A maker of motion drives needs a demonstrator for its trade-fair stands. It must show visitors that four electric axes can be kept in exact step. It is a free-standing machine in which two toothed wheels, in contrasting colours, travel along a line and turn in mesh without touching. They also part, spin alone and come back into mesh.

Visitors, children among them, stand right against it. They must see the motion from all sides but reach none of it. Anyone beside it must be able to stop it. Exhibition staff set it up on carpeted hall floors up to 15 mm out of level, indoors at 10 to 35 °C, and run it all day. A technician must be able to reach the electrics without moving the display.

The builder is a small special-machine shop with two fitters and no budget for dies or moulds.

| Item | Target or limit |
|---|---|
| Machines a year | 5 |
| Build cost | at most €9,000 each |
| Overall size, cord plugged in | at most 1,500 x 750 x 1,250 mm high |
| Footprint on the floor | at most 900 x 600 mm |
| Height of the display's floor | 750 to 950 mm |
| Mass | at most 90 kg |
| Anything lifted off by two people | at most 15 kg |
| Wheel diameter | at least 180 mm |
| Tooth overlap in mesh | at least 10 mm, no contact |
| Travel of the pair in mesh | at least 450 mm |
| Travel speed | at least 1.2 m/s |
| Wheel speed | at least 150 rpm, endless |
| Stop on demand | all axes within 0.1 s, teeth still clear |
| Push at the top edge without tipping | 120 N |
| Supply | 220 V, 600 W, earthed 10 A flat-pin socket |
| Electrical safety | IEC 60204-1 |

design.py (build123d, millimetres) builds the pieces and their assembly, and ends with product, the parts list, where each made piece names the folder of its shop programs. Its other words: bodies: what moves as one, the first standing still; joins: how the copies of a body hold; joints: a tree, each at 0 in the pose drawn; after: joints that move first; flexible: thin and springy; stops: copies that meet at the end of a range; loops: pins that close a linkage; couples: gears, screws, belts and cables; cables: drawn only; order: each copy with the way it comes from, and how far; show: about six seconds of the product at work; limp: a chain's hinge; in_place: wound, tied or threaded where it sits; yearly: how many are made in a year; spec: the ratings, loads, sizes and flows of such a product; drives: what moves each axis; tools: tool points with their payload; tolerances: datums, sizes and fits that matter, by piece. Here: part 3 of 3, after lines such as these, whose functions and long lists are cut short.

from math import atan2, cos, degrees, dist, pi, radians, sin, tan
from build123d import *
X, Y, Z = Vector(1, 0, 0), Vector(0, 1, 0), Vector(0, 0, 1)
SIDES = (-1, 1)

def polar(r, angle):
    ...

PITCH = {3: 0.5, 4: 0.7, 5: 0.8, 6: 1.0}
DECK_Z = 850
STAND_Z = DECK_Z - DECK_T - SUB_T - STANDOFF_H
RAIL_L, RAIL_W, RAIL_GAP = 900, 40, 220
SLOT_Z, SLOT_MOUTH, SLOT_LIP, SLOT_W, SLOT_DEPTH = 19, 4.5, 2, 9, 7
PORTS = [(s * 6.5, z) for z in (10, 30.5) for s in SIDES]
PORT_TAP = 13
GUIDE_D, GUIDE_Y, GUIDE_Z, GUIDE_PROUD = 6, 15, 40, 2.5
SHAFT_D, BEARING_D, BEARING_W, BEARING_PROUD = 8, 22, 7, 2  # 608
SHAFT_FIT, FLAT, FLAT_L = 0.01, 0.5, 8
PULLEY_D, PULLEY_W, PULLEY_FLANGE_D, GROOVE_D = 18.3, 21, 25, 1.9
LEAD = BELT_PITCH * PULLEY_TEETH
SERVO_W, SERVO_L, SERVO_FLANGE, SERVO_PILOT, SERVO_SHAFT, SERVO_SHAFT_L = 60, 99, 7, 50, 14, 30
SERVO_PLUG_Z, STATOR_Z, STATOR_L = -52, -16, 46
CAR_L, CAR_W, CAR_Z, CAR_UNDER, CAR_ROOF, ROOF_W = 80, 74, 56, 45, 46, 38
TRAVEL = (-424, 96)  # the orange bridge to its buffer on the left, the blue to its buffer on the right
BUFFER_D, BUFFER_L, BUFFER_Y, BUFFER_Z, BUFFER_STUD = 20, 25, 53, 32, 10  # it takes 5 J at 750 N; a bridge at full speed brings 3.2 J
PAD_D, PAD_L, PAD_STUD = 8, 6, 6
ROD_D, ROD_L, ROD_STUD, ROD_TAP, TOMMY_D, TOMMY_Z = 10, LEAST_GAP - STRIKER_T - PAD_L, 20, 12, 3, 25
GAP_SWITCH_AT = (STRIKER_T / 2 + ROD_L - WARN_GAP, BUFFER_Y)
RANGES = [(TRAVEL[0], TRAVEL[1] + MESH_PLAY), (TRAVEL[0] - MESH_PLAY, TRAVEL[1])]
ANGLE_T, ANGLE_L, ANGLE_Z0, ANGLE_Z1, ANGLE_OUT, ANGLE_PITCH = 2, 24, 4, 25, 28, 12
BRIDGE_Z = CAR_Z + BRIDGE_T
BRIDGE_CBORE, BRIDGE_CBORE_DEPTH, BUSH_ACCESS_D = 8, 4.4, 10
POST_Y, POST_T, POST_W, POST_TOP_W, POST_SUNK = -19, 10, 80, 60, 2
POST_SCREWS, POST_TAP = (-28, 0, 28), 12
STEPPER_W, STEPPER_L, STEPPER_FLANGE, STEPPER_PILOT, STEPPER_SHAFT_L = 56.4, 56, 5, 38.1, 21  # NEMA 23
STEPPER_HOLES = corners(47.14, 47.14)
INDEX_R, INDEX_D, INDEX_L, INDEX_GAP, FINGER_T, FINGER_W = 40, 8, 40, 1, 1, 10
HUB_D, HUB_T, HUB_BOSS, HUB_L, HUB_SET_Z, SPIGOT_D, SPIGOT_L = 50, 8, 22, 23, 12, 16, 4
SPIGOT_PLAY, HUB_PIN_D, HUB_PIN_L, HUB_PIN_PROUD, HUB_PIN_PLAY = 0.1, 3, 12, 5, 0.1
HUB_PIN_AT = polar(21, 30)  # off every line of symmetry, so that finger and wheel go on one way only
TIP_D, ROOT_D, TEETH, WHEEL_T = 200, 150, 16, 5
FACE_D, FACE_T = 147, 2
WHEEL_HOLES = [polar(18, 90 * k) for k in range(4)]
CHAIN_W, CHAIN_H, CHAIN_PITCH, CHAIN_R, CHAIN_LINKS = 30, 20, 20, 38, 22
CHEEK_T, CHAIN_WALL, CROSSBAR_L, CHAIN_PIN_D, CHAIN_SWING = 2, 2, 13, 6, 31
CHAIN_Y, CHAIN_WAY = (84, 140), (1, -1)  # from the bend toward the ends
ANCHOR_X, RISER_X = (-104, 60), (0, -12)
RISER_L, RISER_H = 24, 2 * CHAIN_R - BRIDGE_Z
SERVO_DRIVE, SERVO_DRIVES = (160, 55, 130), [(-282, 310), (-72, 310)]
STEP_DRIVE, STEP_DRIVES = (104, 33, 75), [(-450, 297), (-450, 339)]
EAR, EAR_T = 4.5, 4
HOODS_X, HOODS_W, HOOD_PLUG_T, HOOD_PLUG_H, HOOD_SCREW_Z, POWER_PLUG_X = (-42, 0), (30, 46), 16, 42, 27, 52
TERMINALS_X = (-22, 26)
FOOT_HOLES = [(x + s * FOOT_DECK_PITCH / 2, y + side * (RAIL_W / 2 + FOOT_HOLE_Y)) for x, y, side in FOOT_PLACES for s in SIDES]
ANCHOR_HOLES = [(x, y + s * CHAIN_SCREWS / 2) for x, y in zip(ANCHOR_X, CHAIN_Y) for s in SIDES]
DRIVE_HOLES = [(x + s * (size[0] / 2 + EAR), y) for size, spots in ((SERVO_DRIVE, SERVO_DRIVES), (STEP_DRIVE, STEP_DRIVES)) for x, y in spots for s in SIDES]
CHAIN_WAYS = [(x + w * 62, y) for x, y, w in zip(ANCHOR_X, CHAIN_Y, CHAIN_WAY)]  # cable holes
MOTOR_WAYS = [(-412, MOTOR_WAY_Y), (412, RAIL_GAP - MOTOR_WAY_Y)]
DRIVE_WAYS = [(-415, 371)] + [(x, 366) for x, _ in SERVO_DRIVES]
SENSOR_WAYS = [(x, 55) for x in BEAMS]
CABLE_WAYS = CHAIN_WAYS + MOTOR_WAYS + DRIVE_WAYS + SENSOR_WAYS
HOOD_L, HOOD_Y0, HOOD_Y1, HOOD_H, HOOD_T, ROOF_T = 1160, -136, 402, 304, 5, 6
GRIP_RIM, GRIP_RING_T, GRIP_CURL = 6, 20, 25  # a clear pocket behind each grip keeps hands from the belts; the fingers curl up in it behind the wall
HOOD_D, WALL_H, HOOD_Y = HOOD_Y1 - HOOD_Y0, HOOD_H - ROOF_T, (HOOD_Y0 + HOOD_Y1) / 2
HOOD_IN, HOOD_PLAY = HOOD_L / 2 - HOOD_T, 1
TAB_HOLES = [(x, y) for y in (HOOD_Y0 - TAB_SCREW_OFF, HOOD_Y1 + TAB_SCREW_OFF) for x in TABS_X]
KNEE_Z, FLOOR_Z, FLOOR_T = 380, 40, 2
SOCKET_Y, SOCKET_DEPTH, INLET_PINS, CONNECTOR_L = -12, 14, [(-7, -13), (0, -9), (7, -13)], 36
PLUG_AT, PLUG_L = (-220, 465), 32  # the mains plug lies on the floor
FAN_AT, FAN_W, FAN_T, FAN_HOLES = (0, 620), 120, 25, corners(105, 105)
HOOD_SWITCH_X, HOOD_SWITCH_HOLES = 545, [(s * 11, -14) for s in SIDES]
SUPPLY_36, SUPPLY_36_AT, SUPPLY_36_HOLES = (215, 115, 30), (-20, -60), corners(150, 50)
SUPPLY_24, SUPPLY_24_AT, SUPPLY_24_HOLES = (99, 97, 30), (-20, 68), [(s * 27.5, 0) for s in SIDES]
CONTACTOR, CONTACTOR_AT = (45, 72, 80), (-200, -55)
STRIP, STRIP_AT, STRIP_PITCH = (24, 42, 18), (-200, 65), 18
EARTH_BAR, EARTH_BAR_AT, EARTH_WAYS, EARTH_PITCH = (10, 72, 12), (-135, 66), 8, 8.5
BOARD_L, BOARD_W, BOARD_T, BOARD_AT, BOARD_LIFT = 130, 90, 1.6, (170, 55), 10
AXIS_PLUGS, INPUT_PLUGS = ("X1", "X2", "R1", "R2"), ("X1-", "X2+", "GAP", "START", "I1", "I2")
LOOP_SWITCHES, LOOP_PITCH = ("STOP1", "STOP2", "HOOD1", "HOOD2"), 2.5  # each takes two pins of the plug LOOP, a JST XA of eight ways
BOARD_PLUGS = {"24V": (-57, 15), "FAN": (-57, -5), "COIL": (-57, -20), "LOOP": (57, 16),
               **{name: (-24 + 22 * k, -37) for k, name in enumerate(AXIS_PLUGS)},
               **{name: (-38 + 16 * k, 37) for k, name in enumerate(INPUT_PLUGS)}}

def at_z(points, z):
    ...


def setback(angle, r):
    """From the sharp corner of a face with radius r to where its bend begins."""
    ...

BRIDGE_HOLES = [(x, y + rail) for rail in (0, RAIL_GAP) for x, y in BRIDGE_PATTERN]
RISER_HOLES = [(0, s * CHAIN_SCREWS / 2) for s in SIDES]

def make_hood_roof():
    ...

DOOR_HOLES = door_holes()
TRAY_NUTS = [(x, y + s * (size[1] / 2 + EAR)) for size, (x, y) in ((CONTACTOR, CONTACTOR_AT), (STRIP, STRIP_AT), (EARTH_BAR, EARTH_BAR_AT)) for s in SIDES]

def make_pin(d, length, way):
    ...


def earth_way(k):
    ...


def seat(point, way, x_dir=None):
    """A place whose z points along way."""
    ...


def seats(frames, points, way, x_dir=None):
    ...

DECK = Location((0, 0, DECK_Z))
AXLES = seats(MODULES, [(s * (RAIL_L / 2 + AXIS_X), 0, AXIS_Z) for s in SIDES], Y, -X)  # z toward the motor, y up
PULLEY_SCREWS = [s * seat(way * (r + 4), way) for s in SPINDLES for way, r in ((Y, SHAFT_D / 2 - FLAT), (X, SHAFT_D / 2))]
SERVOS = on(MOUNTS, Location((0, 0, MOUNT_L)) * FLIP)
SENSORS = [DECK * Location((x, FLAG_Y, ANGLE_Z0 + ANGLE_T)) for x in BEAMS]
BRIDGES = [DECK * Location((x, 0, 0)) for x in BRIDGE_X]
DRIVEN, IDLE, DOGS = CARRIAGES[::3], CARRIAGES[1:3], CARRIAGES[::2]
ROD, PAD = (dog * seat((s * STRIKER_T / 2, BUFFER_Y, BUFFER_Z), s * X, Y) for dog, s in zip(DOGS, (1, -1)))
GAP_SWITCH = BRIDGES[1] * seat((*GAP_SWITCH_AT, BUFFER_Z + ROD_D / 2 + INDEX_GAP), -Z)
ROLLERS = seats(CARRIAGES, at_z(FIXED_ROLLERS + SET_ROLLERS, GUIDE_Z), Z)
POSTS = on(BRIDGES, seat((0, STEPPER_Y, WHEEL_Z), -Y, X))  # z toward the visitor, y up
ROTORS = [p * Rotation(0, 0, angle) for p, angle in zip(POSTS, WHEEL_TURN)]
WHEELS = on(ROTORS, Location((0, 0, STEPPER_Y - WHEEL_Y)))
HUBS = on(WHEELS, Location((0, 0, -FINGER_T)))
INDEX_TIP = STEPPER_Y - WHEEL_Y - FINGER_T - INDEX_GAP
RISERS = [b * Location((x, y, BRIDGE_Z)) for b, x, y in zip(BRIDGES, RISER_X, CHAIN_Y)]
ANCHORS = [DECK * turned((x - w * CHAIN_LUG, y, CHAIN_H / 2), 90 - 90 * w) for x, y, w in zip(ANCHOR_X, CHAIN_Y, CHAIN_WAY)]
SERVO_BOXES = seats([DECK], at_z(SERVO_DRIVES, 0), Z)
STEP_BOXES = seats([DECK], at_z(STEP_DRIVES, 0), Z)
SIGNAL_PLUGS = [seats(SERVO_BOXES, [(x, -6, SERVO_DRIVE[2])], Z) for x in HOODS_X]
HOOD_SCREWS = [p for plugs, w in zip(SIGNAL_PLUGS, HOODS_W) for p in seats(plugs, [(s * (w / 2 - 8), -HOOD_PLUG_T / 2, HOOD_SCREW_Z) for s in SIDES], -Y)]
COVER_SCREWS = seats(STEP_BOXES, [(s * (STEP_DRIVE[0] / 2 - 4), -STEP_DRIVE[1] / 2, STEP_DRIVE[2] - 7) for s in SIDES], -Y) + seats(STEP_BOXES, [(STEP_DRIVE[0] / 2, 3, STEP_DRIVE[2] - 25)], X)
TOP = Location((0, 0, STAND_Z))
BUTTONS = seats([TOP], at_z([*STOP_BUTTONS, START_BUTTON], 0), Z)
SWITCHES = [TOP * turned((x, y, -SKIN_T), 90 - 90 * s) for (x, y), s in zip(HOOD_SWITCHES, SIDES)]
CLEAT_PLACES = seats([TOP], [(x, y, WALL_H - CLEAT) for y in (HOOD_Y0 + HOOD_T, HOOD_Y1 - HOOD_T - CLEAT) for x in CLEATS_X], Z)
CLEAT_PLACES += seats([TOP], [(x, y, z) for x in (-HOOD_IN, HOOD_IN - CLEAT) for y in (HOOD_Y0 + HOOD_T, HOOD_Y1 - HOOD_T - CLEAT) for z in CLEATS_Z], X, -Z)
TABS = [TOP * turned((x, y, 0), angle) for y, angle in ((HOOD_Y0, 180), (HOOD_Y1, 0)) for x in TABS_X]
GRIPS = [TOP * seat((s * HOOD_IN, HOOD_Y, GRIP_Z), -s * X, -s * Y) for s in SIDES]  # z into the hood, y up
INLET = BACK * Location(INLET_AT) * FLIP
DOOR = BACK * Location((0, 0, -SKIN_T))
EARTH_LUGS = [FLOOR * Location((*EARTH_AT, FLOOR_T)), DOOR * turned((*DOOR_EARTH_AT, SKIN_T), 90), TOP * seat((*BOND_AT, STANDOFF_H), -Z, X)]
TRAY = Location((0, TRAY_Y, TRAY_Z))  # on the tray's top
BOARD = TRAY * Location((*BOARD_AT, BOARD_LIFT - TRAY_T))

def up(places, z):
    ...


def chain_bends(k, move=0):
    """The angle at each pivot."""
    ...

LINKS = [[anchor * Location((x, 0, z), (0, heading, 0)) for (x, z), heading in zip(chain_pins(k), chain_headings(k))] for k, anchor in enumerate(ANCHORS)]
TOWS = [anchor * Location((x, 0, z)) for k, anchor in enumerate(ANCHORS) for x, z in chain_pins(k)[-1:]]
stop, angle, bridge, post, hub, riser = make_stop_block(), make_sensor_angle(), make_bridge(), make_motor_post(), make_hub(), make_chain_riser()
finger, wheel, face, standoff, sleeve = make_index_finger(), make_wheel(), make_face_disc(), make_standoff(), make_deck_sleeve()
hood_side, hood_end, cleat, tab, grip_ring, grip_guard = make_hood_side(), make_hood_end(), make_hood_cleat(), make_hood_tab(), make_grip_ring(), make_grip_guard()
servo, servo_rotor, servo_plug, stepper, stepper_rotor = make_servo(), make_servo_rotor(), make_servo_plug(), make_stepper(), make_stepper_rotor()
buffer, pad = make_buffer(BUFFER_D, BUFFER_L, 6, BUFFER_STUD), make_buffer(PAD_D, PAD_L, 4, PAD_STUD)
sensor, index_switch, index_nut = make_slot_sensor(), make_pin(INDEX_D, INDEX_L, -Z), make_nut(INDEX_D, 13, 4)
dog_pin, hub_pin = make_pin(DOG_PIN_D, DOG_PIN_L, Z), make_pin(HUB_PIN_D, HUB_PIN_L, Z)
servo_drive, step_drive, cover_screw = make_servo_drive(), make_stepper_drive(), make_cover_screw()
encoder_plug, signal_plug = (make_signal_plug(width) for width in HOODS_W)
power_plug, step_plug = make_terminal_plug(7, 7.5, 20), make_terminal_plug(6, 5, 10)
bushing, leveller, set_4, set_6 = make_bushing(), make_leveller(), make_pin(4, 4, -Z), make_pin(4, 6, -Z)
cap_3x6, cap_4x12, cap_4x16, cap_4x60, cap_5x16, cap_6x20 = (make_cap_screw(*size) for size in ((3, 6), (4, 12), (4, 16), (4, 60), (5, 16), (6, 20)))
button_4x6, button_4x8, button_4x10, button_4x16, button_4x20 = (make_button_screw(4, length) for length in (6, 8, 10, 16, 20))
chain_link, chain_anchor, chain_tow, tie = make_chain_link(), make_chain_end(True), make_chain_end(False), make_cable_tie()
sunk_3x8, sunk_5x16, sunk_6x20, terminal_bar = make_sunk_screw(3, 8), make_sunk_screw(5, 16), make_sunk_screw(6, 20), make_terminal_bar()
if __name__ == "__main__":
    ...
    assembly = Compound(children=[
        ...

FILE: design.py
        ROD * Location((0, 0, ROD_STUD / 2)) * make_pin(4, ROD_STUD, -Z),  # Rod stud-1
        PAD * pad,  # Bumper pad-1
        GAP_SWITCH * index_switch,  # Gap switch-1
        BRIDGES[1] * Location((*GAP_SWITCH_AT, BRIDGE_Z)) * index_nut,  # Gap switch nut-1

        *[p * bridge for p in BRIDGES],  # Bridge
        *[p * cap_4x12 for p in seats(BRIDGES, at_z(BRIDGE_HOLES, BRIDGE_Z - BRIDGE_CBORE_DEPTH), Z)],  # Bridge screw
        *[p * post for p in POSTS],  # Motor post
        *[p * sunk_5x16 for p in seats(BRIDGES, [(x, POST_Y, CAR_Z) for x in POST_SCREWS], -Z)],  # Post screw
        *[p * stepper for p in POSTS],  # Wheel motor
        *[p * stepper_rotor for p in ROTORS],  # Wheel motor rotor
        *[p * cap_4x12 for p in seats(POSTS, at_z(STEPPER_HOLES, -STEPPER_FLANGE), -Z)],  # Wheel motor screw
        *[p * index_switch for p in seats(POSTS, [(0, -INDEX_R, INDEX_TIP)], Z)],  # Index home switch
        *[p * index_nut for p in seats(POSTS, [(0, -INDEX_R, 0)], -Z)],  # Index nut
        *[p * hub for p in HUBS],  # Hub
        *[p * set_6 for p in [h * seat(way * (r + 6) - Z * HUB_SET_Z, way) for h in HUBS for way, r in ((X, SHAFT_D / 2 - FLAT), (Y, SHAFT_D / 2))]],  # Hub set screw
        *[p * hub_pin for p in seats(HUBS, [(*HUB_PIN_AT, HUB_PIN_PROUD - HUB_PIN_L)], Z)],  # Hub pin
        *[p * finger for p in HUBS],  # Index finger
        WHEELS[0] * wheel,  # Orange wheel-1
        WHEELS[1] * wheel,  # Blue wheel-1
        up(WHEELS, WHEEL_T)[0] * face,  # Orange face disc-1
        up(WHEELS, WHEEL_T)[1] * face,  # Blue face disc-1
        *[p * button_4x16 for p in seats(WHEELS, at_z(WHEEL_HOLES, WHEEL_T + FACE_T), Z)],  # Wheel screw
        *[p * riser for p in RISERS],  # Chain riser
        *[p * chain_anchor for p in ANCHORS],  # Chain fixed end
        *[p * chain_link for p in LINKS[0] + LINKS[1]],  # Chain link
        *[p * chain_tow for p in TOWS],  # Chain moving end
        *[p * tie for p in TOWS + ANCHORS],  # Cable tie
        *[p * button_4x20 for p in seats(RISERS, at_z(RISER_HOLES, RISER_H + CHAIN_WALL), Z)],  # Riser screw
        *[p * button_4x20 for p in seats([DECK], at_z(ANCHOR_HOLES, CHAIN_WALL), Z)],  # Anchor screw

        *[p * servo_drive for p in SERVO_BOXES],  # Servo drive
        *[p * encoder_plug for p in SIGNAL_PLUGS[0]],  # Encoder plug
        *[p * signal_plug for p in SIGNAL_PLUGS[1]],  # Signal plug
        *[p * cover_screw for p in HOOD_SCREWS],  # Plug screw head
        *[p * power_plug for p in seats(SERVO_BOXES, [(POWER_PLUG_X, -6, SERVO_DRIVE[2])], Z)],  # Power plug
        *[p * step_drive for p in STEP_BOXES],  # Stepper drive
        *[p * cover_screw for p in COVER_SCREWS],  # Cover screw head
        *[p * step_plug for p in seats(STEP_BOXES, [(x, -5, STEP_DRIVE[2]) for x in TERMINALS_X], Z)],  # Terminal plug
        *[p * button_4x20 for p in seats([DECK], at_z(DRIVE_HOLES, EAR_T), Z)],  # Drive screw

        *[p * hood_side for p in seats([TOP], [(0, HOOD_Y0 + HOOD_T, 0), (0, HOOD_Y1, 0)], -Y, X)],  # Hood side
        *[p * hood_end for p in seats([TOP], [(-HOOD_L / 2, HOOD_Y, 0), (HOOD_IN, HOOD_Y, 0)], X, Y)],  # Hood end
        TOP * Location((0, HOOD_Y0, WALL_H)) * make_hood_roof(),  # Hood roof-1
        *[p * cleat for p in CLEAT_PLACES],  # Hood cleat
        *[p * tab for p in TABS],  # Hood tab
        *[p * button_4x10 for p in seats([TOP], at_z(TAB_HOLES, ROOF_T), Z)],  # Hood screw
        *[p * grip_ring for p in GRIPS + up(GRIPS, GRIP_RING_T)],  # Grip ring
        *[p * grip_guard for p in up(GRIPS, 2 * GRIP_RING_T)],  # Grip guard
    ])


# ======================================================================== wiring
def cable(d, finish, *legs):
    """legs: (body, corner points). Corners are rounded to a little over three diameters."""
    stops = [(body, Vector(p)) for body, points in legs for p in points]
    ways = [(b - a).normalized() for (_, a), (_, b) in zip(stops, stops[1:])]
    through = [(*stops[0], ways[0])]
    for (body, p), before, after in zip(stops[1:], ways, ways[1:]):
        cut = setback(before.get_angle(after), 3.3 * d)
        through += [(body, p - before * cut, before), (body, p + after * cut, after)] if cut > 0.1 else [(body, p, after)]
    through.append((*stops[-1], ways[-1]))
    return {"d": d, "finish": finish, "through": [waypoint(*stop) for stop in through]}


def waypoint(body, point, way):
    return [body, [round(v, 2) for v in point], [round(v, 3) for v in way]]


def fixed(d, finish, *parts):
    return cable(d, finish, ("frame", [p for part in parts for p in part]))


def spot(place, *point):
    return (place * Location(point)).position


def through_deck(way, offset, high, low):
    """Down one of the cable holes, from high over the deck to low under the stand's top."""
    return [(way[0] + offset[0], way[1] + offset[1], z) for z in (DECK_Z + high, STAND_Z - low)]


def onto(point, high):
    """Straight down onto a terminal."""
    return [point + Z * high, point]


def link(d, finish, start, end, high):
    """From terminal to terminal in an arch."""
    level = max(start.Z, end.Z) + high
    return fixed(d, finish, [start, (start.X, start.Y, level), (end.X, end.Y, level), end])


def board_plug(name):
    """Where a lead enters its plug; those of the stop loop stand side by side in one."""
    if name in LOOP_SWITCHES:
        return board_plug("LOOP") + Y * LOOP_PITCH * (len(LOOP_SWITCHES) - 1 - 2 * LOOP_SWITCHES.index(name))
    return spot(BOARD, *BOARD_PLUGS[name], BOARD_T + 8)


def up_to_drive(way, offset, terminal, high, low):
    """From under the stand's top up behind a drive, and over onto its plug."""
    level = terminal.Z + high
    return through_deck(way, offset, level - DECK_Z, low)[::-1] + [(terminal.X, terminal.Y, level), terminal]


def servo_plug_at(k, x):
    return spot(SERVO_BOXES[k], x, -6, SERVO_DRIVE[2] + (HOOD_PLUG_H if x in HOODS_X else 20))


def step_plug_at(k, which, dx):
    return spot(STEP_BOXES[k], TERMINALS_X[which] + dx, -5, STEP_DRIVE[2] + 10)


def chain_cable(k, d, finish, start, out, dy, rest, rise=0):
    """From the bridge into the chain, from link to link, and down through the deck. rise: it leaves its socket upward."""
    x, y, w, upper, lower = RISERS[k].position.X, CHAIN_Y[k] + dy, CHAIN_WAY[k], TOWS[k].position.Z, ANCHORS[k].position.Z
    level = start.Z + rise
    head = cable(d, finish, (BRIDGE_BODIES[k], [start, start + Z * rise if rise else (start.X, y, level), (x + w * out, y, level), (x + w * out, y, upper), (x, y, upper)]))
    tail = fixed(d, finish, [(ANCHOR_X[k], y, lower)], through_deck(CHAIN_WAYS[k], (0, dy), CHAIN_H / 2, 90 + 4 * dy), rest)
    inside = [waypoint(link_name(k, n), spot(link, -CHAIN_PITCH / 2, w * dy, 0), spot(link, 1, 0, 0) - link.position) for n, link in enumerate(LINKS[k])]
    return {**head, "through": head["through"] + inside[::-1] + tail["through"]}


def link_name(k, n):
    return f"chain {k + 1} link {n + 1}"


BRIDGE_BODIES = ("orange bridge", "blue bridge")
BLACK, GREY, RED, BLUE, BROWN, EARTH = "black rubber", "grey plastic", "red plastic", "blue plastic", "brown plastic", "green plastic"
POLES = {BROWN: 1, BLUE: -1}  # the ways of the terminal strip
strip_at = lambda core, s=1: spot(TRAY, STRIP_AT[0] + 6 * s, STRIP_AT[1] + STRIP_PITCH * POLES[core] / 2, STRIP[2] - 3)
earth_at = lambda k: spot(TRAY * Location(EARTH_BAR_AT), *earth_way(k)) - Z * 2
contactor_at = lambda x, s: spot(TRAY, CONTACTOR_AT[0] + x, CONTACTOR_AT[1] + 28 * s, CONTACTOR[2] - 20)
supply_at = lambda size, at, y: spot(TRAY, at[0] + 7 - size[0] / 2, at[1] + y, size[2] / 2)

earth_lug, door_lug, plate_lug = spot(EARTH_LUGS[0], 14, 0, 5), *(spot(lug, 18, 0, 3) for lug in EARTH_LUGS[1:])
PANEL_LEADS = dict(zip((*LOOP_SWITCHES[:2], "START", *LOOP_SWITCHES[2:]), [spot(p, 0, 0, -40) for p in BUTTONS] + [spot(p, 0, 0, -22) for p in SWITCHES]))


def from_inlet(x, y, end):
    start = spot(INLET, x, y, -28)
    return [start, (start.X, end.Y, start.Z), *([(end.X, end.Y, start.Z)] if abs(start.X - end.X) > 1 else []), end]


def wiring():
    cables = [fixed(3, BROWN, from_inlet(-7, 12, strip_at(BROWN, -1))), fixed(3, BLUE, from_inlet(0, 0, strip_at(BLUE, -1))),
              fixed(3, EARTH, from_inlet(7, -12, earth_at(7))), link(3, EARTH, earth_lug, earth_at(6), 40),
              *[link(3, core, strip_at(core), supply_at(SUPPLY_24, SUPPLY_24_AT, 30 + 5 * way), 30) for core, way in POLES.items()],
              *[link(3, core, strip_at(core), contactor_at(-7.5 * (1 + way), 1), 35 + 5 * way) for core, way in POLES.items()],
              link(3, EARTH, earth_at(4), supply_at(SUPPLY_24, SUPPLY_24_AT, 15), 22),
              link(3, EARTH, earth_at(0), supply_at(SUPPLY_36, SUPPLY_36_AT, -25), 35),
              link(6, BLACK, contactor_at(15, -1), supply_at(SUPPLY_36, SUPPLY_36_AT, -40), 45),
              link(4, GREY, supply_at(SUPPLY_24, SUPPLY_24_AT, -20), board_plug("24V"), 45),
              link(4, GREY, board_plug("COIL"), contactor_at(15, 1), 60),
              *[fixed(4, GREY, [start, start - Z * 20, (start.X / 2.5, 180 + 20 * n, 450)], onto(board_plug(name), 170)) for n, (name, start) in enumerate(PANEL_LEADS.items())],
              *[fixed(2, finish, [spot(DOOR, FAN_AT[0] + 45, FAN_AT[1] - down, 15 - dy) for down in (FAN_W / 2, FAN_W)], onto(board_plug("FAN") + Y * dy, 200))
                for finish, dy in ((RED, 1.25), (BLACK, -1.25))],
              link(3, EARTH, door_lug, earth_at(5), 190),  # this lead and the fan's are long enough to set the door down
              fixed(3, EARTH, [plate_lug, plate_lug + X * 20], through_deck(CHAIN_WAYS[0], (-8, 0), plate_lug.Z - DECK_Z, 60), onto(earth_at(1), 200)),
              chain_cable(1, 3, GREY, spot(GAP_SWITCH, 0, 0, -INDEX_L), 39, -0.5, onto(board_plug("GAP"), 200), rise=30)]
    tail = spot(INLET, 0, SOCKET_Y, CONNECTOR_L)
    cables.append(fixed(7, BLACK, [(*PLUG_AT, 16), (PLUG_AT[0] - 40, PLUG_AT[1], 16), (tail.X, tail.Y + 30, 16), tail + Y * 30, tail]))
    for k, slide, wheel in ((0, "X1", "R1"), (1, "X2", "R2")):
        way, step_way = DRIVE_WAYS[1 + k], DRIVE_WAYS[0]
        for d, dy, offset, x, low in ((6, -3.2, (5, -5), POWER_PLUG_X + 15, 80), (5, 3.2, (-5, -5), HOODS_X[0], 100)):  # motor power, encoder
            start = spot(SERVOS[k], SERVO_W / 2 + 9, 9, SERVO_PLUG_Z + dy)
            down = through_deck(MOTOR_WAYS[k], (0, start.Y - MOTOR_WAYS[k][1]), start.Z - DECK_Z, low)
            cables.append(fixed(d, BLACK, [start], down, up_to_drive(way, offset, servo_plug_at(k, x), 26, low)))
        cables += [fixed(6, BLACK, onto(contactor_at(-15 * k, -1), 200)[::-1], up_to_drive(way, (5, 5), servo_plug_at(k, POWER_PLUG_X - 15), 36, 150)),
                   fixed(3, EARTH, onto(earth_at(2 + k), 230)[::-1], up_to_drive(way, (10, 0), servo_plug_at(k, POWER_PLUG_X), 46, 130)),
                   fixed(5, BLACK, onto(board_plug(slide), 200)[::-1], up_to_drive(way, (-5, 5), servo_plug_at(k, HOODS_X[1]), 22, 180)),
                   fixed(4, BLACK, onto(supply_at(SUPPLY_36, SUPPLY_36_AT, 20 + 15 * k), 250)[::-1], up_to_drive(step_way, polar(7, 60 * k), step_plug_at(k, 1, 10), 16, 150)),
                   fixed(4, BLUE, onto(board_plug(wheel), 250)[::-1], up_to_drive(step_way, polar(7, 180 - 60 * k), step_plug_at(k, 0, 0), 16, 170)),
                   chain_cable(k, 5, BLACK, spot(POSTS[k], 0, -20, -STEPPER_L), 44, 4, up_to_drive(step_way, polar(7, 240 + 60 * k), step_plug_at(k, 1, -5), 22, 106)),
                   chain_cable(k, 3, GREY, spot(POSTS[k], 0, -INDEX_R, INDEX_TIP - INDEX_L), 34, -4, onto(board_plug(f"I{k + 1}"), 200))]
    for sensor, way, name in zip(SENSORS, SENSOR_WAYS, INPUT_PLUGS):
        cables.append(fixed(3, GREY, [spot(sensor, 0, 6.7, 4)], through_deck(way, (0, 0), ANGLE_Z0 + ANGLE_T + 4, 130), onto(board_plug(name), 220)))
    return cables


# ======================================================================== the product
def of(name, *numbers):
    return [f"{name}-{n}" for n in numbers]


def batch(name, each, *groups):
    """The copies of the groups given (from 0), where each group has so many."""
    return [f"{name}-{g * each + n + 1}" for g in groups or [0] for n in range(each)]


def put(copies, way=Z, travel=40, **more):
    return {"put": [copies] if isinstance(copies, str) else copies, "from": list(way), "travel": travel, **more}


def group(name, steps, way, travel):
    return [{"group": name, "steps": steps}, put("@" + name, way, travel)]


def joined(copies, others, how):
    """Each copy to its own partner, or all to one."""
    return [[a, b, how] for a, b in zip(copies, [others] * len(copies) if isinstance(others, str) else others)]


def carriage_steps(c):
    return [put(f"Carriage-{c + 1}"), put(batch("Eccentric bush", 2, c)), put(batch("Roller", 4, c) + batch("Roller inner ring", 4, c), -Z), put(batch("Roller screw", 4, c), -Z)]


def module_steps(m):
    """Module m with its two carriages, its motor and feet; the front one has the limit sensors."""
    ahead, inward, idle, spares = X * (1 - 2 * m), Y * (1 - 2 * m), 2 - m, ([1], [2, 3])[m]
    steps = [put([f"Rail-{m + 1}", *batch("Guide shaft", 2, m)]), put(batch("Foot nut", 8, m) + of("Spare nut", *spares) + batch("Angle nut", 4 - 4 * m), X, 950),
             put(of("Spare nut set screw", *spares), -Y)]
    for c in (m, m + 2):
        steps += group(f"carriage {c + 1}", carriage_steps(c), X, 950)
    for e, out in ((2 * m, -ahead), (2 * m + 1, ahead)):
        steps += [put(f"End block-{e + 1}", out), put(batch("Block screw", 4, e), out, 60), put(f"Pulley-{e + 1}")]
        steps += [put(f"{'Idler' if e % 2 else 'Drive'} shaft-{m + 1}", inward, 80), *[put(f"Pulley set screw-{n + 1}", spot(PULLEY_SCREWS[n], *Z) - PULLEY_SCREWS[n].position) for n in (2 * e, 2 * e + 1)]]
        for n, s in ((2 * e + 1, -1), (2 * e + 2, 1)):
            steps += [put(f"Pulley spacer-{n}", inward * s), put([f"Pulley bearing outer ring-{n}", f"Pulley bearing inner ring-{n}"], inward * s)]
    for n, s in ((0, -1), (1, -1), (2, 1)):
        steps += [put(f"Side plate-{3 * m + n + 1}", inward * s), put(batch("Plate screw", 2, 3 * m + n), inward * s)]
    steps += [put(batch("Belt cradle", 2, m)), {"put": [f"Belt-{m + 1}"], "in_place": "threaded"}, put(batch("Tension bar", 2, m)), put(batch("Cradle screw", 4, m))]
    for n, s in enumerate(SIDES):
        steps += [put(batch("Tension screw", 2, 2 * m + n), X * s, 20), put(f"End cap-{2 * idle - 1 + n}"), put(batch("End cap screw", 2, 2 * idle - 2 + n), X * s, 20),
                  put(f"Lid-{2 * m + n + 1}", ahead * s, 60), put(batch("Lid screw", 2, 2 * m + n), ahead * s)]
    steps += [put(f"Motor mount-{m + 1}", inward), put(batch("Mount screw", 4, m), inward, 80), put([f"{name}-{m + 1}" for name in COUPLING_PARTS], inward, 70),
              put([f"Slide motor-{m + 1}", f"Slide motor rotor-{m + 1}", f"Slide motor plug-{m + 1}"], inward), put(batch("Slide motor screw", 4, m), inward, 130)]
    if m == 0:
        steps += [put(batch("Sensor angle", 2), Y), put(batch("Angle screw", 4), Y), put(batch("Limit sensor", 2), Y), put(batch("Sensor screw", 4))]
    for n, s in enumerate(SIDES):
        steps += [put(batch("Foot", 2, 2 * m + n), Y * s), put(batch("Foot screw", 4, 2 * m + n), Y * s)]
    return steps


def dog_steps(k):
    bumper = [put("Bumper pad-1", -X)] if k else [put("Rod stud-1", X), put("Bumper rod-1", X)]
    return [{"group": f"dog {k + 1}", "steps": [put(f"Dog-{k + 1}"), *bumper]}, {"put": [f"@dog {k + 1}"], "path": [[0, 40, 0], [0, 0, 80]]},
            put(batch("Dog screw", 2, k), Y), put(batch("Dog pin", 2, k), Y)]


def head_steps(k):
    """Bridge k with its motor and hub."""
    n = k + 1
    return [*group(f"bridge {n}", [put(f"Bridge-{n}"), put(f"Motor post-{n}"), put(batch("Post screw", 3, k), -Z)], Z, 60), put(batch("Bridge screw", 8, k)),
            put(f"Index home switch-{n}", Y), put(f"Index nut-{n}", Y), put([f"Wheel motor-{n}", f"Wheel motor rotor-{n}"], Y), put(batch("Wheel motor screw", 4, k), Y, 70),
            *group(f"hub {n}", [put(f"Hub-{n}"), put(f"Hub pin-{n}", -Y)], -Y, 40), *[put(f"Hub set screw-{2 * k + j + 1}", spot(HUBS[k], *way) - HUBS[k].position, 15) for j, way in enumerate((X, Y))],
            put(f"Chain riser-{n}"), put(f"Chain moving end-{n}"), put(batch("Riser screw", 2, k))]


def through_door(copies, *moves):
    return {"put": copies, "path": [*map(list, moves), [0, 620, 0]]}


def cycle(*moves):
    """moves: (X1, X2, R1, seconds); R2 turns against R1."""
    steps = []
    for (*start, _), (*end, seconds) in zip([(0, 0, 0, 0), *moves], moves):
        count = round(seconds / TICK)
        for n in range(1, count + 1):
            *slides, turn = (round(a + (b - a) * (1 - cos(pi * n / count)) / 2, 2) for a, b in zip(start, end))
            move = {**dict(zip(SLIDES, slides)), "R1": turn, "R2": -turn}
            for k, slide in enumerate(slides):
                move.update({link_name(k, j): round(bend - rest, 3) for j, (bend, rest) in enumerate(zip(chain_bends(k, slide), CHAIN_BENDS[k]))})
            steps.append({"move": move, "seconds": TICK, "steady": True})
    return steps


def bridge_copies(k):
    counts = {"Bridge": 1, "Bridge screw": 8, "Motor post": 1, "Post screw": 3, "Wheel motor": 1, "Wheel motor screw": 4, "Index home switch": 1, "Index nut": 1,
              "Chain riser": 1, "Chain moving end": 1, "Cable tie": 1, "Riser screw": 2, "Tension bar": 2, "Belt cradle": 2, "Cradle screw": 4, "Tension screw": 4, "End cap": 2, "End cap screw": 4,
              "Dog": 1, "Dog screw": 2, "Dog pin": 2, "Carriage": 2, "Eccentric bush": 4, "Roller inner ring": 8, "Roller screw": 8}
    own = ["Bumper pad-1", "Gap switch-1", "Gap switch nut-1"] if k else ["Bumper rod-1", "Rod stud-1"]
    return [copy for name, each in counts.items() for copy in batch(name, each, k)] + own


def wheel_copies(k):
    counts = {"Wheel motor rotor": 1, "Hub": 1, "Hub pin": 1, "Hub set screw": 2, "Index finger": 1, "Wheel screw": 4}
    return [f"{COLOURS[k]} wheel-1", f"{COLOURS[k]} face disc-1"] + [copy for name, each in counts.items() for copy in batch(name, each, k)]


def pulley_copies(e):
    shaft = of("Idler shaft", e // 2 + 1) if e % 2 else [f"{name}-{e // 2 + 1}" for name in ("Drive shaft", *COUPLING_PARTS, "Slide motor rotor")]
    return shaft + [f"Pulley-{e + 1}"] + batch("Pulley set screw", 2, e) + batch("Pulley spacer", 2, e) + batch("Pulley bearing inner ring", 2, e)


def made(material, finish, *names):
    return {name: {"folder": name.lower().replace(" ", "_").replace("-", "_"), "material": material, "finish": finish} for name in names}


def stock(size, *names, **more):
    return {name: {"bought": size, **more} for name in names}


def unit(bought, finish, material, grams, threads=()):
    return {"bought": bought, "finish": finish, "material": material, "grams": grams, **({"threads": list(threads)} if threads else {})}


def thread(d, start, end, male=False, pitch=None):
    return {"male": male, "d": d, "pitch": pitch or PITCH[d], "from": list(start), "to": list(end)}


COLOURS, SLIDES, TURNS = ("Orange", "Blue"), ("X1", "X2"), ("R1", "R2")
CHAIN_BENDS, TICK = [chain_bends(k) for k in (0, 1)], 1 / 15
PULLEYS = ("front drive pulley", "front idler", "rear drive pulley", "rear idler")
ALU, STEEL, STAINLESS, BLACK_ALU = "aluminium 6061-T6", "steel DC01", "stainless steel 303", "#141416 anodised aluminium"
SERVO = "AC servo motor, 60 mm frame, 400 W, 1.27 N m, 3000 rpm, with encoder and plug"
STEPPER = "NEMA 23 hybrid stepper motor 57 x 56, 1.2 N m, 3 A"
SERVO_AMP = "AC servo drive 220 V 400 W, 2.8 A, 8.5 A peak, with its plugs"
STEPPER_AMP = "stepper drive 24 to 50 V, 4.2 A peak, with its terminal plugs"
TERMINALS = "shrouded terminal block, 2 ways, 250 V 20 A"
GUIDE = "roller guide rail 40 x 40 with two hardened 6 mm shafts rolled in, cut to 900, ends tapped M4"
COUPLING, COUPLING_PARTS = "jaw coupling 30 x 35 with clamp hubs, bores 8 and 14, 7 N m", ("Coupling shaft hub", "Coupling spider", "Coupling motor hub")
PROXIMITY = "inductive proximity switch M8 x 1, 24 V NPN"
BUTTON_THREAD = thread(22, (0, 0, 0), (0, 0, -14), True, 1)
ROLLER = "U-groove track roller bearing SG15, 5 x 17 x 8"
STAND = ["Stand shell-1", "Stand end left-1", "Stand end right-1", "Stand floor-1", "Stand back-1"]
WALLS = of("Hood side", 1, 2) + of("Hood end", 1, 2)

product = {
    "name": "Four-axis belt-module robot: meshing-wheel motion demonstrator",
    "yearly": 5,
    "pieces": {
        **made(STEEL, "white paint", "Stand shell", "Stand end right", "Stand end left", "Stand rib", "Stand back", "Stand floor", "Door"),
        **made("galvanised steel DX51D", "zinc steel", "Gear tray"),
        **made(STEEL, "zinc steel", "Sensor angle", "Index finger"),
        **made("free-cutting steel 11SMnPb30", "blackened steel", "Bumper rod"),
        **made("steel C45", "steel", "Drive shaft", "Idler shaft"),
        **made(ALU, BLACK_ALU, "Foot", "End block", "Side plate", "Motor mount", "Stop block", "Carriage", "Tension bar", "Belt cradle", "End cap",
               "Dog", "Bridge", "Motor post", "Chain riser"),
        **made("aluminium 5052-H32", BLACK_ALU, "Lid"),
        **made(ALU, "aluminium", "Sub-plate", "Hub", "Pulley spacer", "Deck sleeve"),
        **made(STAINLESS, "stainless steel", "Standoff", "Eccentric bush"),
        **made("acrylic", "#0c0a0c plastic", "Deck"),
        **made("acrylic", "clear", "Hood side", "Hood end", "Hood roof", "Hood cleat", "Hood tab", "Grip ring", "Grip guard"),
        **made("FR4", "green plastic", "Controller"),
        "Orange wheel": {"folder": "wheel", "material": "acrylic", "finish": "#f07c38 plastic"},
        "Blue wheel": {"folder": "wheel", "material": "acrylic", "finish": "#3c68a4 plastic"},
        "Orange face disc": {"folder": "face_disc", "material": "acrylic", "finish": "#ffa012 plastic"},
        "Blue face disc": {"folder": "face_disc", "material": "acrylic", "finish": "#205488 plastic"},
        "Rail": unit(GUIDE, "#a8977f anodised aluminium", "aluminium 6063-T6", 1495, [thread(4, (s * RAIL_L / 2, *p), (s * (RAIL_L / 2 - PORT_TAP), *p)) for s in SIDES for p in PORTS]),
        "Guide shaft": unit(GUIDE, "chrome", "hardened shaft steel", 200),
        "Slide motor": unit(SERVO, "black paint", "aluminium", 950),
        "Slide motor rotor": unit(SERVO, "steel", "steel", 340),
        "Slide motor plug": unit(SERVO, "white plastic", "PA6", 10),
        "Wheel motor": unit(STEPPER, "black paint", "steel", 500),
        "Wheel motor rotor": unit(STEPPER, "steel", "steel", 200),
        "Servo drive": unit(SERVO_AMP, "#dcd8cf plastic", "PC-ABS V0", 900),
        "Encoder plug": unit(SERVO_AMP, "black plastic", "ABS", 20),
        "Signal plug": unit(SERVO_AMP, "black plastic", "ABS", 30),
        "Plug screw head": unit(SERVO_AMP, "zinc steel", "steel", 0.2),
        "Power plug": unit(SERVO_AMP, "#8c2428 plastic", "PA6", 20),
        "Stepper drive": unit(STEPPER_AMP, "#9c9ca0 paint", "aluminium", 280),
        "Cover screw head": unit(STEPPER_AMP, "blackened steel", "steel", 0.2),
        "Terminal plug": unit(STEPPER_AMP, "#4c8c58 plastic", "PA6", 8),
        "Stepper supply": unit("enclosed power supply 220 V to 36 V, 350 W", "aluminium", "aluminium", 760, [thread(4, (*p, 0), (*p, 5)) for p in SUPPLY_36_HOLES]),
        "Logic supply": unit("enclosed power supply 220 V to 24 V, 75 W", "aluminium", "aluminium", 300, [thread(3, (*p, 0), (*p, 4)) for p in SUPPLY_24_HOLES]),
        "Contactor": unit("contactor 2-pole 9 A 220 V, coil 24 V 3 W", "grey plastic", "PA6-GF30 V0", 330),
        "Terminal strip": unit(TERMINALS, "black plastic", "PA6 V0", 20),
        "Terminal bar": unit(TERMINALS, "brass", "brass C360", 8),
        "Earth bar": unit("earth terminal bar, brass, 8 ways", "brass", "brass C360", 65),
        "Mains inlet": unit("mains inlet socket IEC 60320 C14, 250 V, with switch and 10 A fuse", "black plastic", "PA6 V0", 35),
        "Cord connector": unit("IEC 60320 C13 connector of the cord set, 250 V 10 A", "black plastic", "PVC", 22),
        "Mains plug": unit("mains plug, earthed, 250 V 10 A, with its three-core cord", "black plastic", "PVC", 45),
        "Fan": unit("fan 120 x 25, 24 V 3 W", "black plastic", "PBT-GF30", 140),
        "Stop button": unit("emergency stop button 22 mm, latching, NC, 24 V 3 A", "red plastic", "PA6", 50, [BUTTON_THREAD]),
        "Start button": unit("push button 22 mm, NO, with 24 V lamp", "green plastic", "PA6", 30, [BUTTON_THREAD]),
        "Button nut": unit("panel nut M22 x 1", "black plastic", "PA6", 4, [thread(22, (0, 0, 0), (0, 0, 5), pitch=1)]),
        "Hood switch": unit("plunger door switch, 24 V 3 A", "black plastic", "PA6", 20, [thread(3, (*p, 0), (*p, -9)) for p in HOOD_SWITCH_HOLES]),
        "Earth lug": unit("ring terminal M5", "tin", "copper", 2),
        "Weld nut": unit("weld nut DIN 929 M10", "white paint", "mild steel S235", 10, [thread(10, (0, 0, 0), (0, 0, 8), pitch=1.5)]),
        "Levelling foot": unit("levelling foot M10, pad 50", "black plastic", "steel", 70, [thread(10, (0, 0, 14), (0, 0, FLOOR_Z + 20), True, 1.5)]),
        "Cable bushing": unit("snap bushing for a 28 mm hole", "black plastic", "PA6", 2),
        "Pulley": unit("timing pulley HTD 3M, 20 teeth, for 15 mm, bore 8", "aluminium", "aluminium", 13, [thread(4, way * 3.4, way * PULLEY_D / 2) for way in (X, Y)]),
        "Belt": unit("toothed belt HTD 3M, 3 mm pitch, 15 mm wide, polyurethane with steel cords", "#d8d4c8 rubber", "TPU", 75),
        **{name: unit(COUPLING, "aluminium", "aluminium", 22) for name in COUPLING_PARTS[::2]},
        "Coupling spider": unit(COUPLING, "#e05020 plastic", "TPU", 4),
        "Roller": unit(ROLLER, "steel", "bearing steel 100Cr6", 7),
        "Roller inner ring": unit(ROLLER, "steel", "bearing steel 100Cr6", 3),
        **{name: unit("polyurethane buffer 8 x 6 with M4 stud", "black rubber", "TPU", 2, [thread(4, (0, 0, 0), (0, 0, -PAD_STUD), True)]) for name in ("Bumper pad", "Hood locator")},
        "Buffer": unit("cellular polyurethane buffer 20 x 25 with M6 stud, 5 J in 16 mm", "black rubber", "TPU", 10, [thread(6, (0, 0, 0), (0, 0, -BUFFER_STUD), True)]),
        "Limit sensor": unit("slot photo sensor, limit and home switch, 24 V NPN", "black plastic", "PBT-GF30", 5),
        **{name: unit(PROXIMITY, "chrome", "brass", 15, [thread(8, (0, 0, 0), (0, 0, -INDEX_L), True, 1)]) for name in ("Index home switch", "Gap switch")},
        "Chain link": unit("cable chain 15 x 20, R38, pitch 20", "#222226 plastic", "PA6", 4),
        "Chain fixed end": unit("end bracket with pins for cable chain 15 x 20", "#222226 plastic", "PA6", 4),
        "Chain moving end": unit("end bracket with eyes for cable chain 15 x 20", "#222226 plastic", "PA6", 4),
        "Cable tie": {**unit("cable tie 2.5 x 100", "black plastic", "PA6", 0.3), "flexible": True},
        **{name: unit("T-slot nut M4, 10 x 8.4 x 4", "zinc steel", "steel", 2, [thread(4, (0, 0, -SLOT_LIP), (0, 0, -SLOT_LIP - 4))]) for name in ("Foot nut", "Spare nut", "Angle nut")},
        **stock("BEARING 608", "Pulley bearing outer ring", "Pulley bearing inner ring"),
        **stock("CLINCH M6", "Top nut"), **stock("CLINCH M4", "Locator nut", "Hood nut", "Back nut", "Floor nut", "Tray nut"), **stock("CLINCH M3", "Inlet nut"), **stock("STANDOFF M3x10", "Board pillar"),
        **stock("STUD M5x12", "Earth stud"), **stock("ISO7040 M5", "Earth nut"), **stock("ISO4035 M10", "Levelling lock nut"), **stock("ISO4035 M8x1", "Index nut", "Gap switch nut"),
        **stock("ISO4026 M4x4", "Pulley set screw"), **stock("ISO4026 M4x6", "Hub set screw", "Spare nut set screw"), **stock("ISO4026 M4x20", "Rod stud"),
        **stock("ISO2338 3x12", "Hub pin"), **stock("ISO2338 4x12", "Dog pin"),
        **stock("ISO4762 M3x6", "Cradle screw"), **stock("ISO4762 M4x12", "Bridge screw", "Wheel motor screw"), **stock("ISO4762 M4x16", "Block screw"),
        **stock("ISO4762 M6x20", "Stop screw"), **stock("ISO4762 M4x60", "Mount screw"), **stock("ISO4762 M5x16", "Slide motor screw"),
        **stock("ISO10642 M3x8", "Inlet screw"), **stock("ISO10642 M5x16", "Post screw"), **stock("ISO10642 M6x20", "Standoff screw"),
        # Screws of the modules and bridges get medium thread lock. It would crack acrylic: the screws of wheels, hubs and deck have a nylon patch.
        **stock("TAPPING 5.5x13", "Fan screw"),
        **stock("ISO7380 M3x5", "Logic supply screw, thread lock", finish="stainless steel"),
        **stock("ISO7380 M3x6", "Board screw", "Lid screw", "Sensor screw", finish="stainless steel"),
        **stock("ISO7380 M3x8", "Switch screw", finish="stainless steel"),
        **stock("ISO7380 M3x16", "Tension screw", "End cap screw", finish="stainless steel"),
        **stock("ISO7380 M4x6", "Door screw", "Tray screw, thread lock", "Stepper supply screw, thread lock", finish="stainless steel"),
        **stock("ISO7380 M4x8", "Gear screw", "Angle screw", finish="stainless steel"),
        **stock("ISO7380 M4x10", "Foot screw", "Plate screw", "Dog screw", "Hood screw", finish="stainless steel"),
        **stock("ISO7380 M4x16", "Wheel screw", finish="stainless steel"),
        **stock("ISO7380 M4x20", "Riser screw", "Anchor screw", "Drive screw", finish="stainless steel"),
        **stock("ISO7380 M5x6", "Earth screw", finish="stainless steel"),
        **stock("ISO7380 M5x20", "Deck screw", "Roller screw", finish="stainless steel"),
    },
    "bodies": {
        "frame": ["Stand shell-1"],
        **{BRIDGE_BODIES[k]: bridge_copies(k) for k in (0, 1)},
        **{f"{COLOURS[k].lower()} wheel": wheel_copies(k) for k in (0, 1)},
        **{name: pulley_copies(e) for e, name in enumerate(PULLEYS)},
        **{f"roller {n + 1}": [f"Roller-{n + 1}"] for n in range(len(ROLLERS))},
        **{link_name(k, n): [copy] for k in (0, 1) for n, copy in enumerate(batch("Chain link", CHAIN_LINKS, k))},
    },
    "joins": [
        *[[a, b, "weld"] for k, a in enumerate(STAND) for b in STAND[k + 1:] if not ("end" in a and "end" in b)],  # TIG, stitched and dressed
        *joined(batch("Stand rib", 3), "Stand shell-1", "weld"), *joined(batch("Stand rib", 3), "Stand back-1", "weld"), *joined(batch("Weld nut", 4), "Stand floor-1", "weld"),
        # Nuts, studs and pillars are self-clinching: the sheet flows into their grooves, which are drawn as plain shanks
        *joined(batch("Top nut", 6) + batch("Locator nut", 4) + batch("Hood nut", 4), "Stand shell-1", "press"), *joined(batch("Back nut", len(DOOR_HOLES)) + batch("Inlet nut", 2), "Stand back-1", "press"), ["Earth stud-2", "Door-1", "press"],
        *joined(batch("Floor nut", 4) + ["Earth stud-1"], "Stand floor-1", "press"), *joined(batch("Tray nut", len(TRAY_NUTS)) + batch("Board pillar", 6), "Gear tray-1", "press"),
        *joined(batch("Cable bushing", len(CABLE_WAYS)), "Stand shell-1", "snap"),
        ["Cord connector-1", "Mains inlet-1", "press"],  # plugged in by hand and held by its contact springs
        *joined(batch("Dog pin", 4), of("Carriage", 1, 1, 3, 3), "press"), *joined(batch("Hub pin", 2), batch("Hub", 2), "press"),  # m6 dowels in reamed holes
        # Each coupling hub grips by its own screw, which isn't drawn
        *joined(batch("Coupling shaft hub", 2), batch("Drive shaft", 2), "clamp"), *joined(batch("Coupling motor hub", 2), batch("Slide motor rotor", 2), "clamp"),
        *joined(batch("Cable tie", 4), batch("Chain moving end", 2) + batch("Chain fixed end", 2), "tie"),
        *joined(WALLS, "Hood roof-1", "glue"), *[[a, b, "glue"] for a in WALLS[:2] for b in WALLS[2:]],  # acrylic cement
        *joined(batch("Hood cleat", 8), "Hood roof-1", "glue"), *joined(batch("Hood cleat", 8, 1), of("Hood end", 1, 1, 1, 1, 2, 2, 2, 2), "glue"),
        *joined(batch("Hood cleat", 16), of("Hood side", 1, 1, 1, 1, 2, 2, 2, 2, 1, 1, 2, 2, 1, 1, 2, 2), "glue"),
        *joined(batch("Grip ring", 4) + batch("Grip guard", 2), WALLS[2:] + batch("Grip ring", 4), "glue"),
        *joined(batch("Hood tab", 4), of("Hood side", 1, 1, 2, 2), "glue"),
        *joined(WALLS, "Stand shell-1", "rests"),
    ],
    "joints": [
        # The bridges share the rails: each runs from its own buffer up to the other bridge, where rod meets pad. A wheel turns alone only out of mesh, which the gap switch tells.
        *[{"name": SLIDES[k], "type": "slide", "on": "frame", "moves": BRIDGE_BODIES[k], "at": list(spot(DRIVEN[k], 0, 0, GUIDE_Z)), "axis": [1, 0, 0], "range": list(RANGES[k]),
           "after": {SLIDES[1 - k]: TRAVEL[1 - k]}} for k in (0, 1)],
        *[{"name": TURNS[k], "type": "hinge", "on": BRIDGE_BODIES[k], "moves": f"{COLOURS[k].lower()} wheel", "at": list(POSTS[k].position), "axis": [0, 1, 0],
           "after": {"X1": -100}} for k in (0, 1)],
        *[{"name": name, "type": "hinge", "on": "frame", "moves": name, "at": list(AXLES[e].position), "axis": [0, 1, 0]} for e, name in enumerate(PULLEYS)],
        *[{"name": f"roller {n + 1}", "type": "hinge", "on": BRIDGE_BODIES[n // 8], "moves": f"roller {n + 1}", "at": list(p.position), "axis": [0, 0, 1]} for n, p in enumerate(ROLLERS)],
        *[{"name": link_name(k, n), "type": "hinge", "on": link_name(k, n - 1) if n else "frame", "moves": link_name(k, n), "at": list(LINKS[k][n].position),
           "axis": [0, CHAIN_WAY[k], 0], "range": [-bend, CHAIN_SWING - bend], "limp": True} for k in (0, 1) for n, bend in enumerate(CHAIN_BENDS[k])],
    ],
    "loops": [{"between": [link_name(k, CHAIN_LINKS - 1), BRIDGE_BODIES[k]], "at": list(TOWS[k].position), "axis": [0, 1, 0]} for k in (0, 1)],
    "stops": [*[{"joint": SLIDES[k], "at": RANGES[k][k], "between": [f"Dog-{k + 1}", f"Buffer-{k + 1}"]} for k in (0, 1)],
              *[{"joint": SLIDES[k], "at": RANGES[k][1 - k], "between": ["Bumper rod-1", "Bumper pad-1"][::1 - 2 * k]} for k in (0, 1)]],
    "couples": [
        *[{"follows": PULLEYS[2 * m], "drive": SLIDES[m], "ratio": 360 / LEAD, "between": [f"Pulley-{2 * m + 1}", f"Belt cradle-{2 * m + 1}"], "belt": f"Belt-{m + 1}"} for m in (0, 1)],
        *[{"follows": PULLEYS[2 * m + 1], "drive": PULLEYS[2 * m], "between": of("Pulley", 2 * m + 2, 2 * m + 1), "belt": f"Belt-{m + 1}"} for m in (0, 1)],
        *[{"follows": f"roller {n + 1}", "drive": SLIDES[n // 8], "between": [f"Roller-{n + 1}", f"Guide shaft-{(1, 2, 4, 3)[n // 2 % 4]}"], "friction": True} for n in range(len(ROLLERS))],
    ],
    # 1.27 N m on a pulley of 60 mm a turn gives 133 N; the stepper holds 1.2 N m and gives 0.8 at 200 rpm.
    "drives": [
        *[{"joint": SLIDES[k], "by": [f"Slide motor-{k + 1}", f"Slide motor rotor-{k + 1}"], "rated": 133, "peak": 380, "speed": 1500, "brake": False} for k in (0, 1)],
        *[{"joint": TURNS[k], "by": [f"Wheel motor-{k + 1}", f"Wheel motor rotor-{k + 1}"], "rated": 0.8, "peak": 1.2, "speed": 1200, "brake": False} for k in (0, 1)],
    ],
    "tools": [{"on": f"Hub-{k + 1}", "at": list(HUBS[k].position), "payload_kg": 0.2} for k in (0, 1)],
    # Mains 220 V, 10 A fuse: cord set and inlet to the terminal strip, then to the logic supply and the contactor.
    # Earth bar, one conductor a way: inlet, the floor's stud, door, sub-plate, both supplies and both servo drives.
    # Switched 220 V, 6 A: contactor to both servo drives (2.8 A, 8.5 A peak) and the stepper supply.
    # 36 V, 9.7 A: stepper supply to both stepper drives (3 A a phase).
    # 24 V, 3.2 A: logic supply to the controller, which feeds the fan (FAN), the five sensors, the start button (START) and the contactor's coil (COIL).
    # Both stop buttons (STOP1, STOP2) and both hood switches (HOOD1, HOOD2) lie in series with that coil, through one latching plug (LOOP). When one opens, the controller brakes all axes in step (35 ms from full speed);
    # a capacitor holds the coil for 0.15 s or more, then the contactor cuts all four drives, whatever the controller does. Only the start button runs it again; the program isn't given here.
    # Each axis plug (X1, X2, R1, R2) has step, direction, enable and the drive's alarm contact. The four contacts lie in series: if one drive trips or isn't ready, all axes stop.
    # Slide motors: a power and an encoder lead each, under the deck to their servo drives. Wheel motors: one four-core lead each, through its chain to its stepper drive.
    # Limit sensors: through the deck to X1- and X2+; homing moves the bridges apart. Index switches and gap switch: through the chains to I1, I2 and GAP. No axis has a brake.
    # Plugs that fit each other have the same pin-out: supply JST VH, fan JST XH 2, coil Micro-Fit 2, stop loop JST XA 8, inputs JST XH 3, axes JST XH 7.
    "cables": wiring(),
    "order": [
        put(STAND[0]), put(batch("Top nut", 6) + batch("Locator nut", 4) + batch("Hood nut", 4), -Z), put(batch("Stand rib", 3), Y, 600), put(STAND[1], Y, 600), put(STAND[2], Y, 600),
        *group("floor", [put(STAND[3]), put(batch("Weld nut", 4)), put(batch("Floor nut", 4), -Z), put("Earth stud-1", -Z)], -Z, 60),
        *group("back", [put(STAND[4]), put(batch("Back nut", len(DOOR_HOLES)) + batch("Inlet nut", 2), -Y)], Y, 40),
        *[step for n in range(1, 5) for step in group(f"leveller {n}", [put(f"Levelling foot-{n}"), put(f"Levelling lock nut-{n}")], -Z, 70)],
        put(batch("Cable bushing", len(CABLE_WAYS)) + batch("Hood locator", 4)), put("Earth lug-1"), put("Earth nut-1"),
        put("Mains inlet-1", Y), put(batch("Inlet screw", 2), Y), put(batch("Stop button", 2) + ["Start button-1"], Z, 50),
        *[through_door([f"Button nut-{n + 1}"], (0, 0, -42), (-p.position.X / 2, 150, -130)) for n, p in enumerate(BUTTONS)],
        *[through_door([f"Hood switch-{n + 1}"], (0, 0, -30), (0, -100 * s, 0), (-250 * s, 0, -130)) for n, s in enumerate(SIDES)], put(batch("Switch screw", 4)),
        {"group": "gear", "steps": [put("Gear tray-1"), put(batch("Tray nut", len(TRAY_NUTS)) + batch("Board pillar", 6), -Z),
                                    put(["Stepper supply-1", "Logic supply-1", "Contactor-1", "Terminal strip-1", *batch("Terminal bar", 2), "Earth bar-1", "Controller-1"]),
                                    put(batch("Stepper supply screw, thread lock", 4) + batch("Logic supply screw, thread lock", 2), -Z), put(batch("Gear screw", len(TRAY_NUTS)) + batch("Board screw", 6))]},
        through_door(["@gear"], (0, 0, 60)), through_door(batch("Tray screw, thread lock", 4), (0, 0, 150)), put(batch("Standoff", 6)),
        *group("sub-plate", [put("Sub-plate-1"), put("Earth lug-3", -Z), put("Earth screw-1", -Z), put(batch("Stop block", 2)), put(batch("Stop screw", 4), -Z)], Z, 40),
        put(batch("Standoff screw", 6)), put("Deck-1", Z, 70), put(batch("Deck sleeve", len(FOOT_HOLES))),
        # The front module is the datum. The rear one is screwed down only when the bridges, run from end to end, have drawn it parallel.
        *group("module 1", module_steps(0), Z, 80), put(batch("Deck screw", 8)), *group("module 2", module_steps(1), Z, 80), put("Buffer-1", X, 15), put("Buffer-2", -X, 15),
        *dog_steps(1), *dog_steps(0), put(batch("Chain fixed end", 2)), put(batch("Anchor screw", 4)), *head_steps(0), *head_steps(1),
        put(batch("Deck screw", 8, 1)), put("Gap switch-1"), put("Gap switch nut-1"),
        *[{"put": [link], "in_place": "threaded"} for link in batch("Chain link", CHAIN_LINKS, 0, 1)],  # each chain is laid in whole and snapped onto its brackets
        {"put": batch("Cable tie", 4), "in_place": "tied"},
        put(batch("Servo drive", 2) + batch("Encoder plug", 2) + batch("Signal plug", 2) + batch("Plug screw head", len(HOOD_SCREWS)) + batch("Power plug", 2)),
        put(batch("Stepper drive", 2) + batch("Cover screw head", len(COVER_SCREWS)) + batch("Terminal plug", 4)), put(batch("Drive screw", 8)),
        put(batch("Index finger", 2), -Y), put([f"{c} wheel-1" for c in COLOURS], -Y), put([f"{c} face disc-1" for c in COLOURS], -Y), put(batch("Wheel screw", 8), -Y),
        *group("door", [put("Door-1"), put("Earth stud-2", Y), put("Earth lug-2", -Y), put("Earth nut-2", -Y), put("Fan-1", -Y), put(batch("Fan screw", 4), Y)], Y, 40),
        put(batch("Door screw", len(DOOR_HOLES)), Y),
        *group("hood", [put("Hood roof-1"), put(WALLS[:2], -Z), put(WALLS[2:], -Z, 320), put(batch("Hood cleat", 8), -Z, 30), put(batch("Hood cleat", 8, 1), -Z, 30),
                        *[put(batch(name, 2, layer), -Z, 110) for name, layer in (("Grip ring", 0), ("Grip ring", 1), ("Grip guard", 0))],
                        put(batch("Hood tab", 4), -Z)], Z, 320),
        put(batch("Hood screw", 4)),
        put(["Cord connector-1", "Mains plug-1"], Y),
    ],
    "show": cycle((-250, -250, -180, 1.6), (-400, 60, -180, 1), (-400, 60, 180, 0.8), (-180, -180, 180, 1.2), (0, 0, 360, 1.4)),
    "tolerances": {"together": [["Dog", "Carriage"]]},
    "spec": {"grams": 70000, "volts": 220, "watts": 600},  # the mass is an estimate, with the stand
}
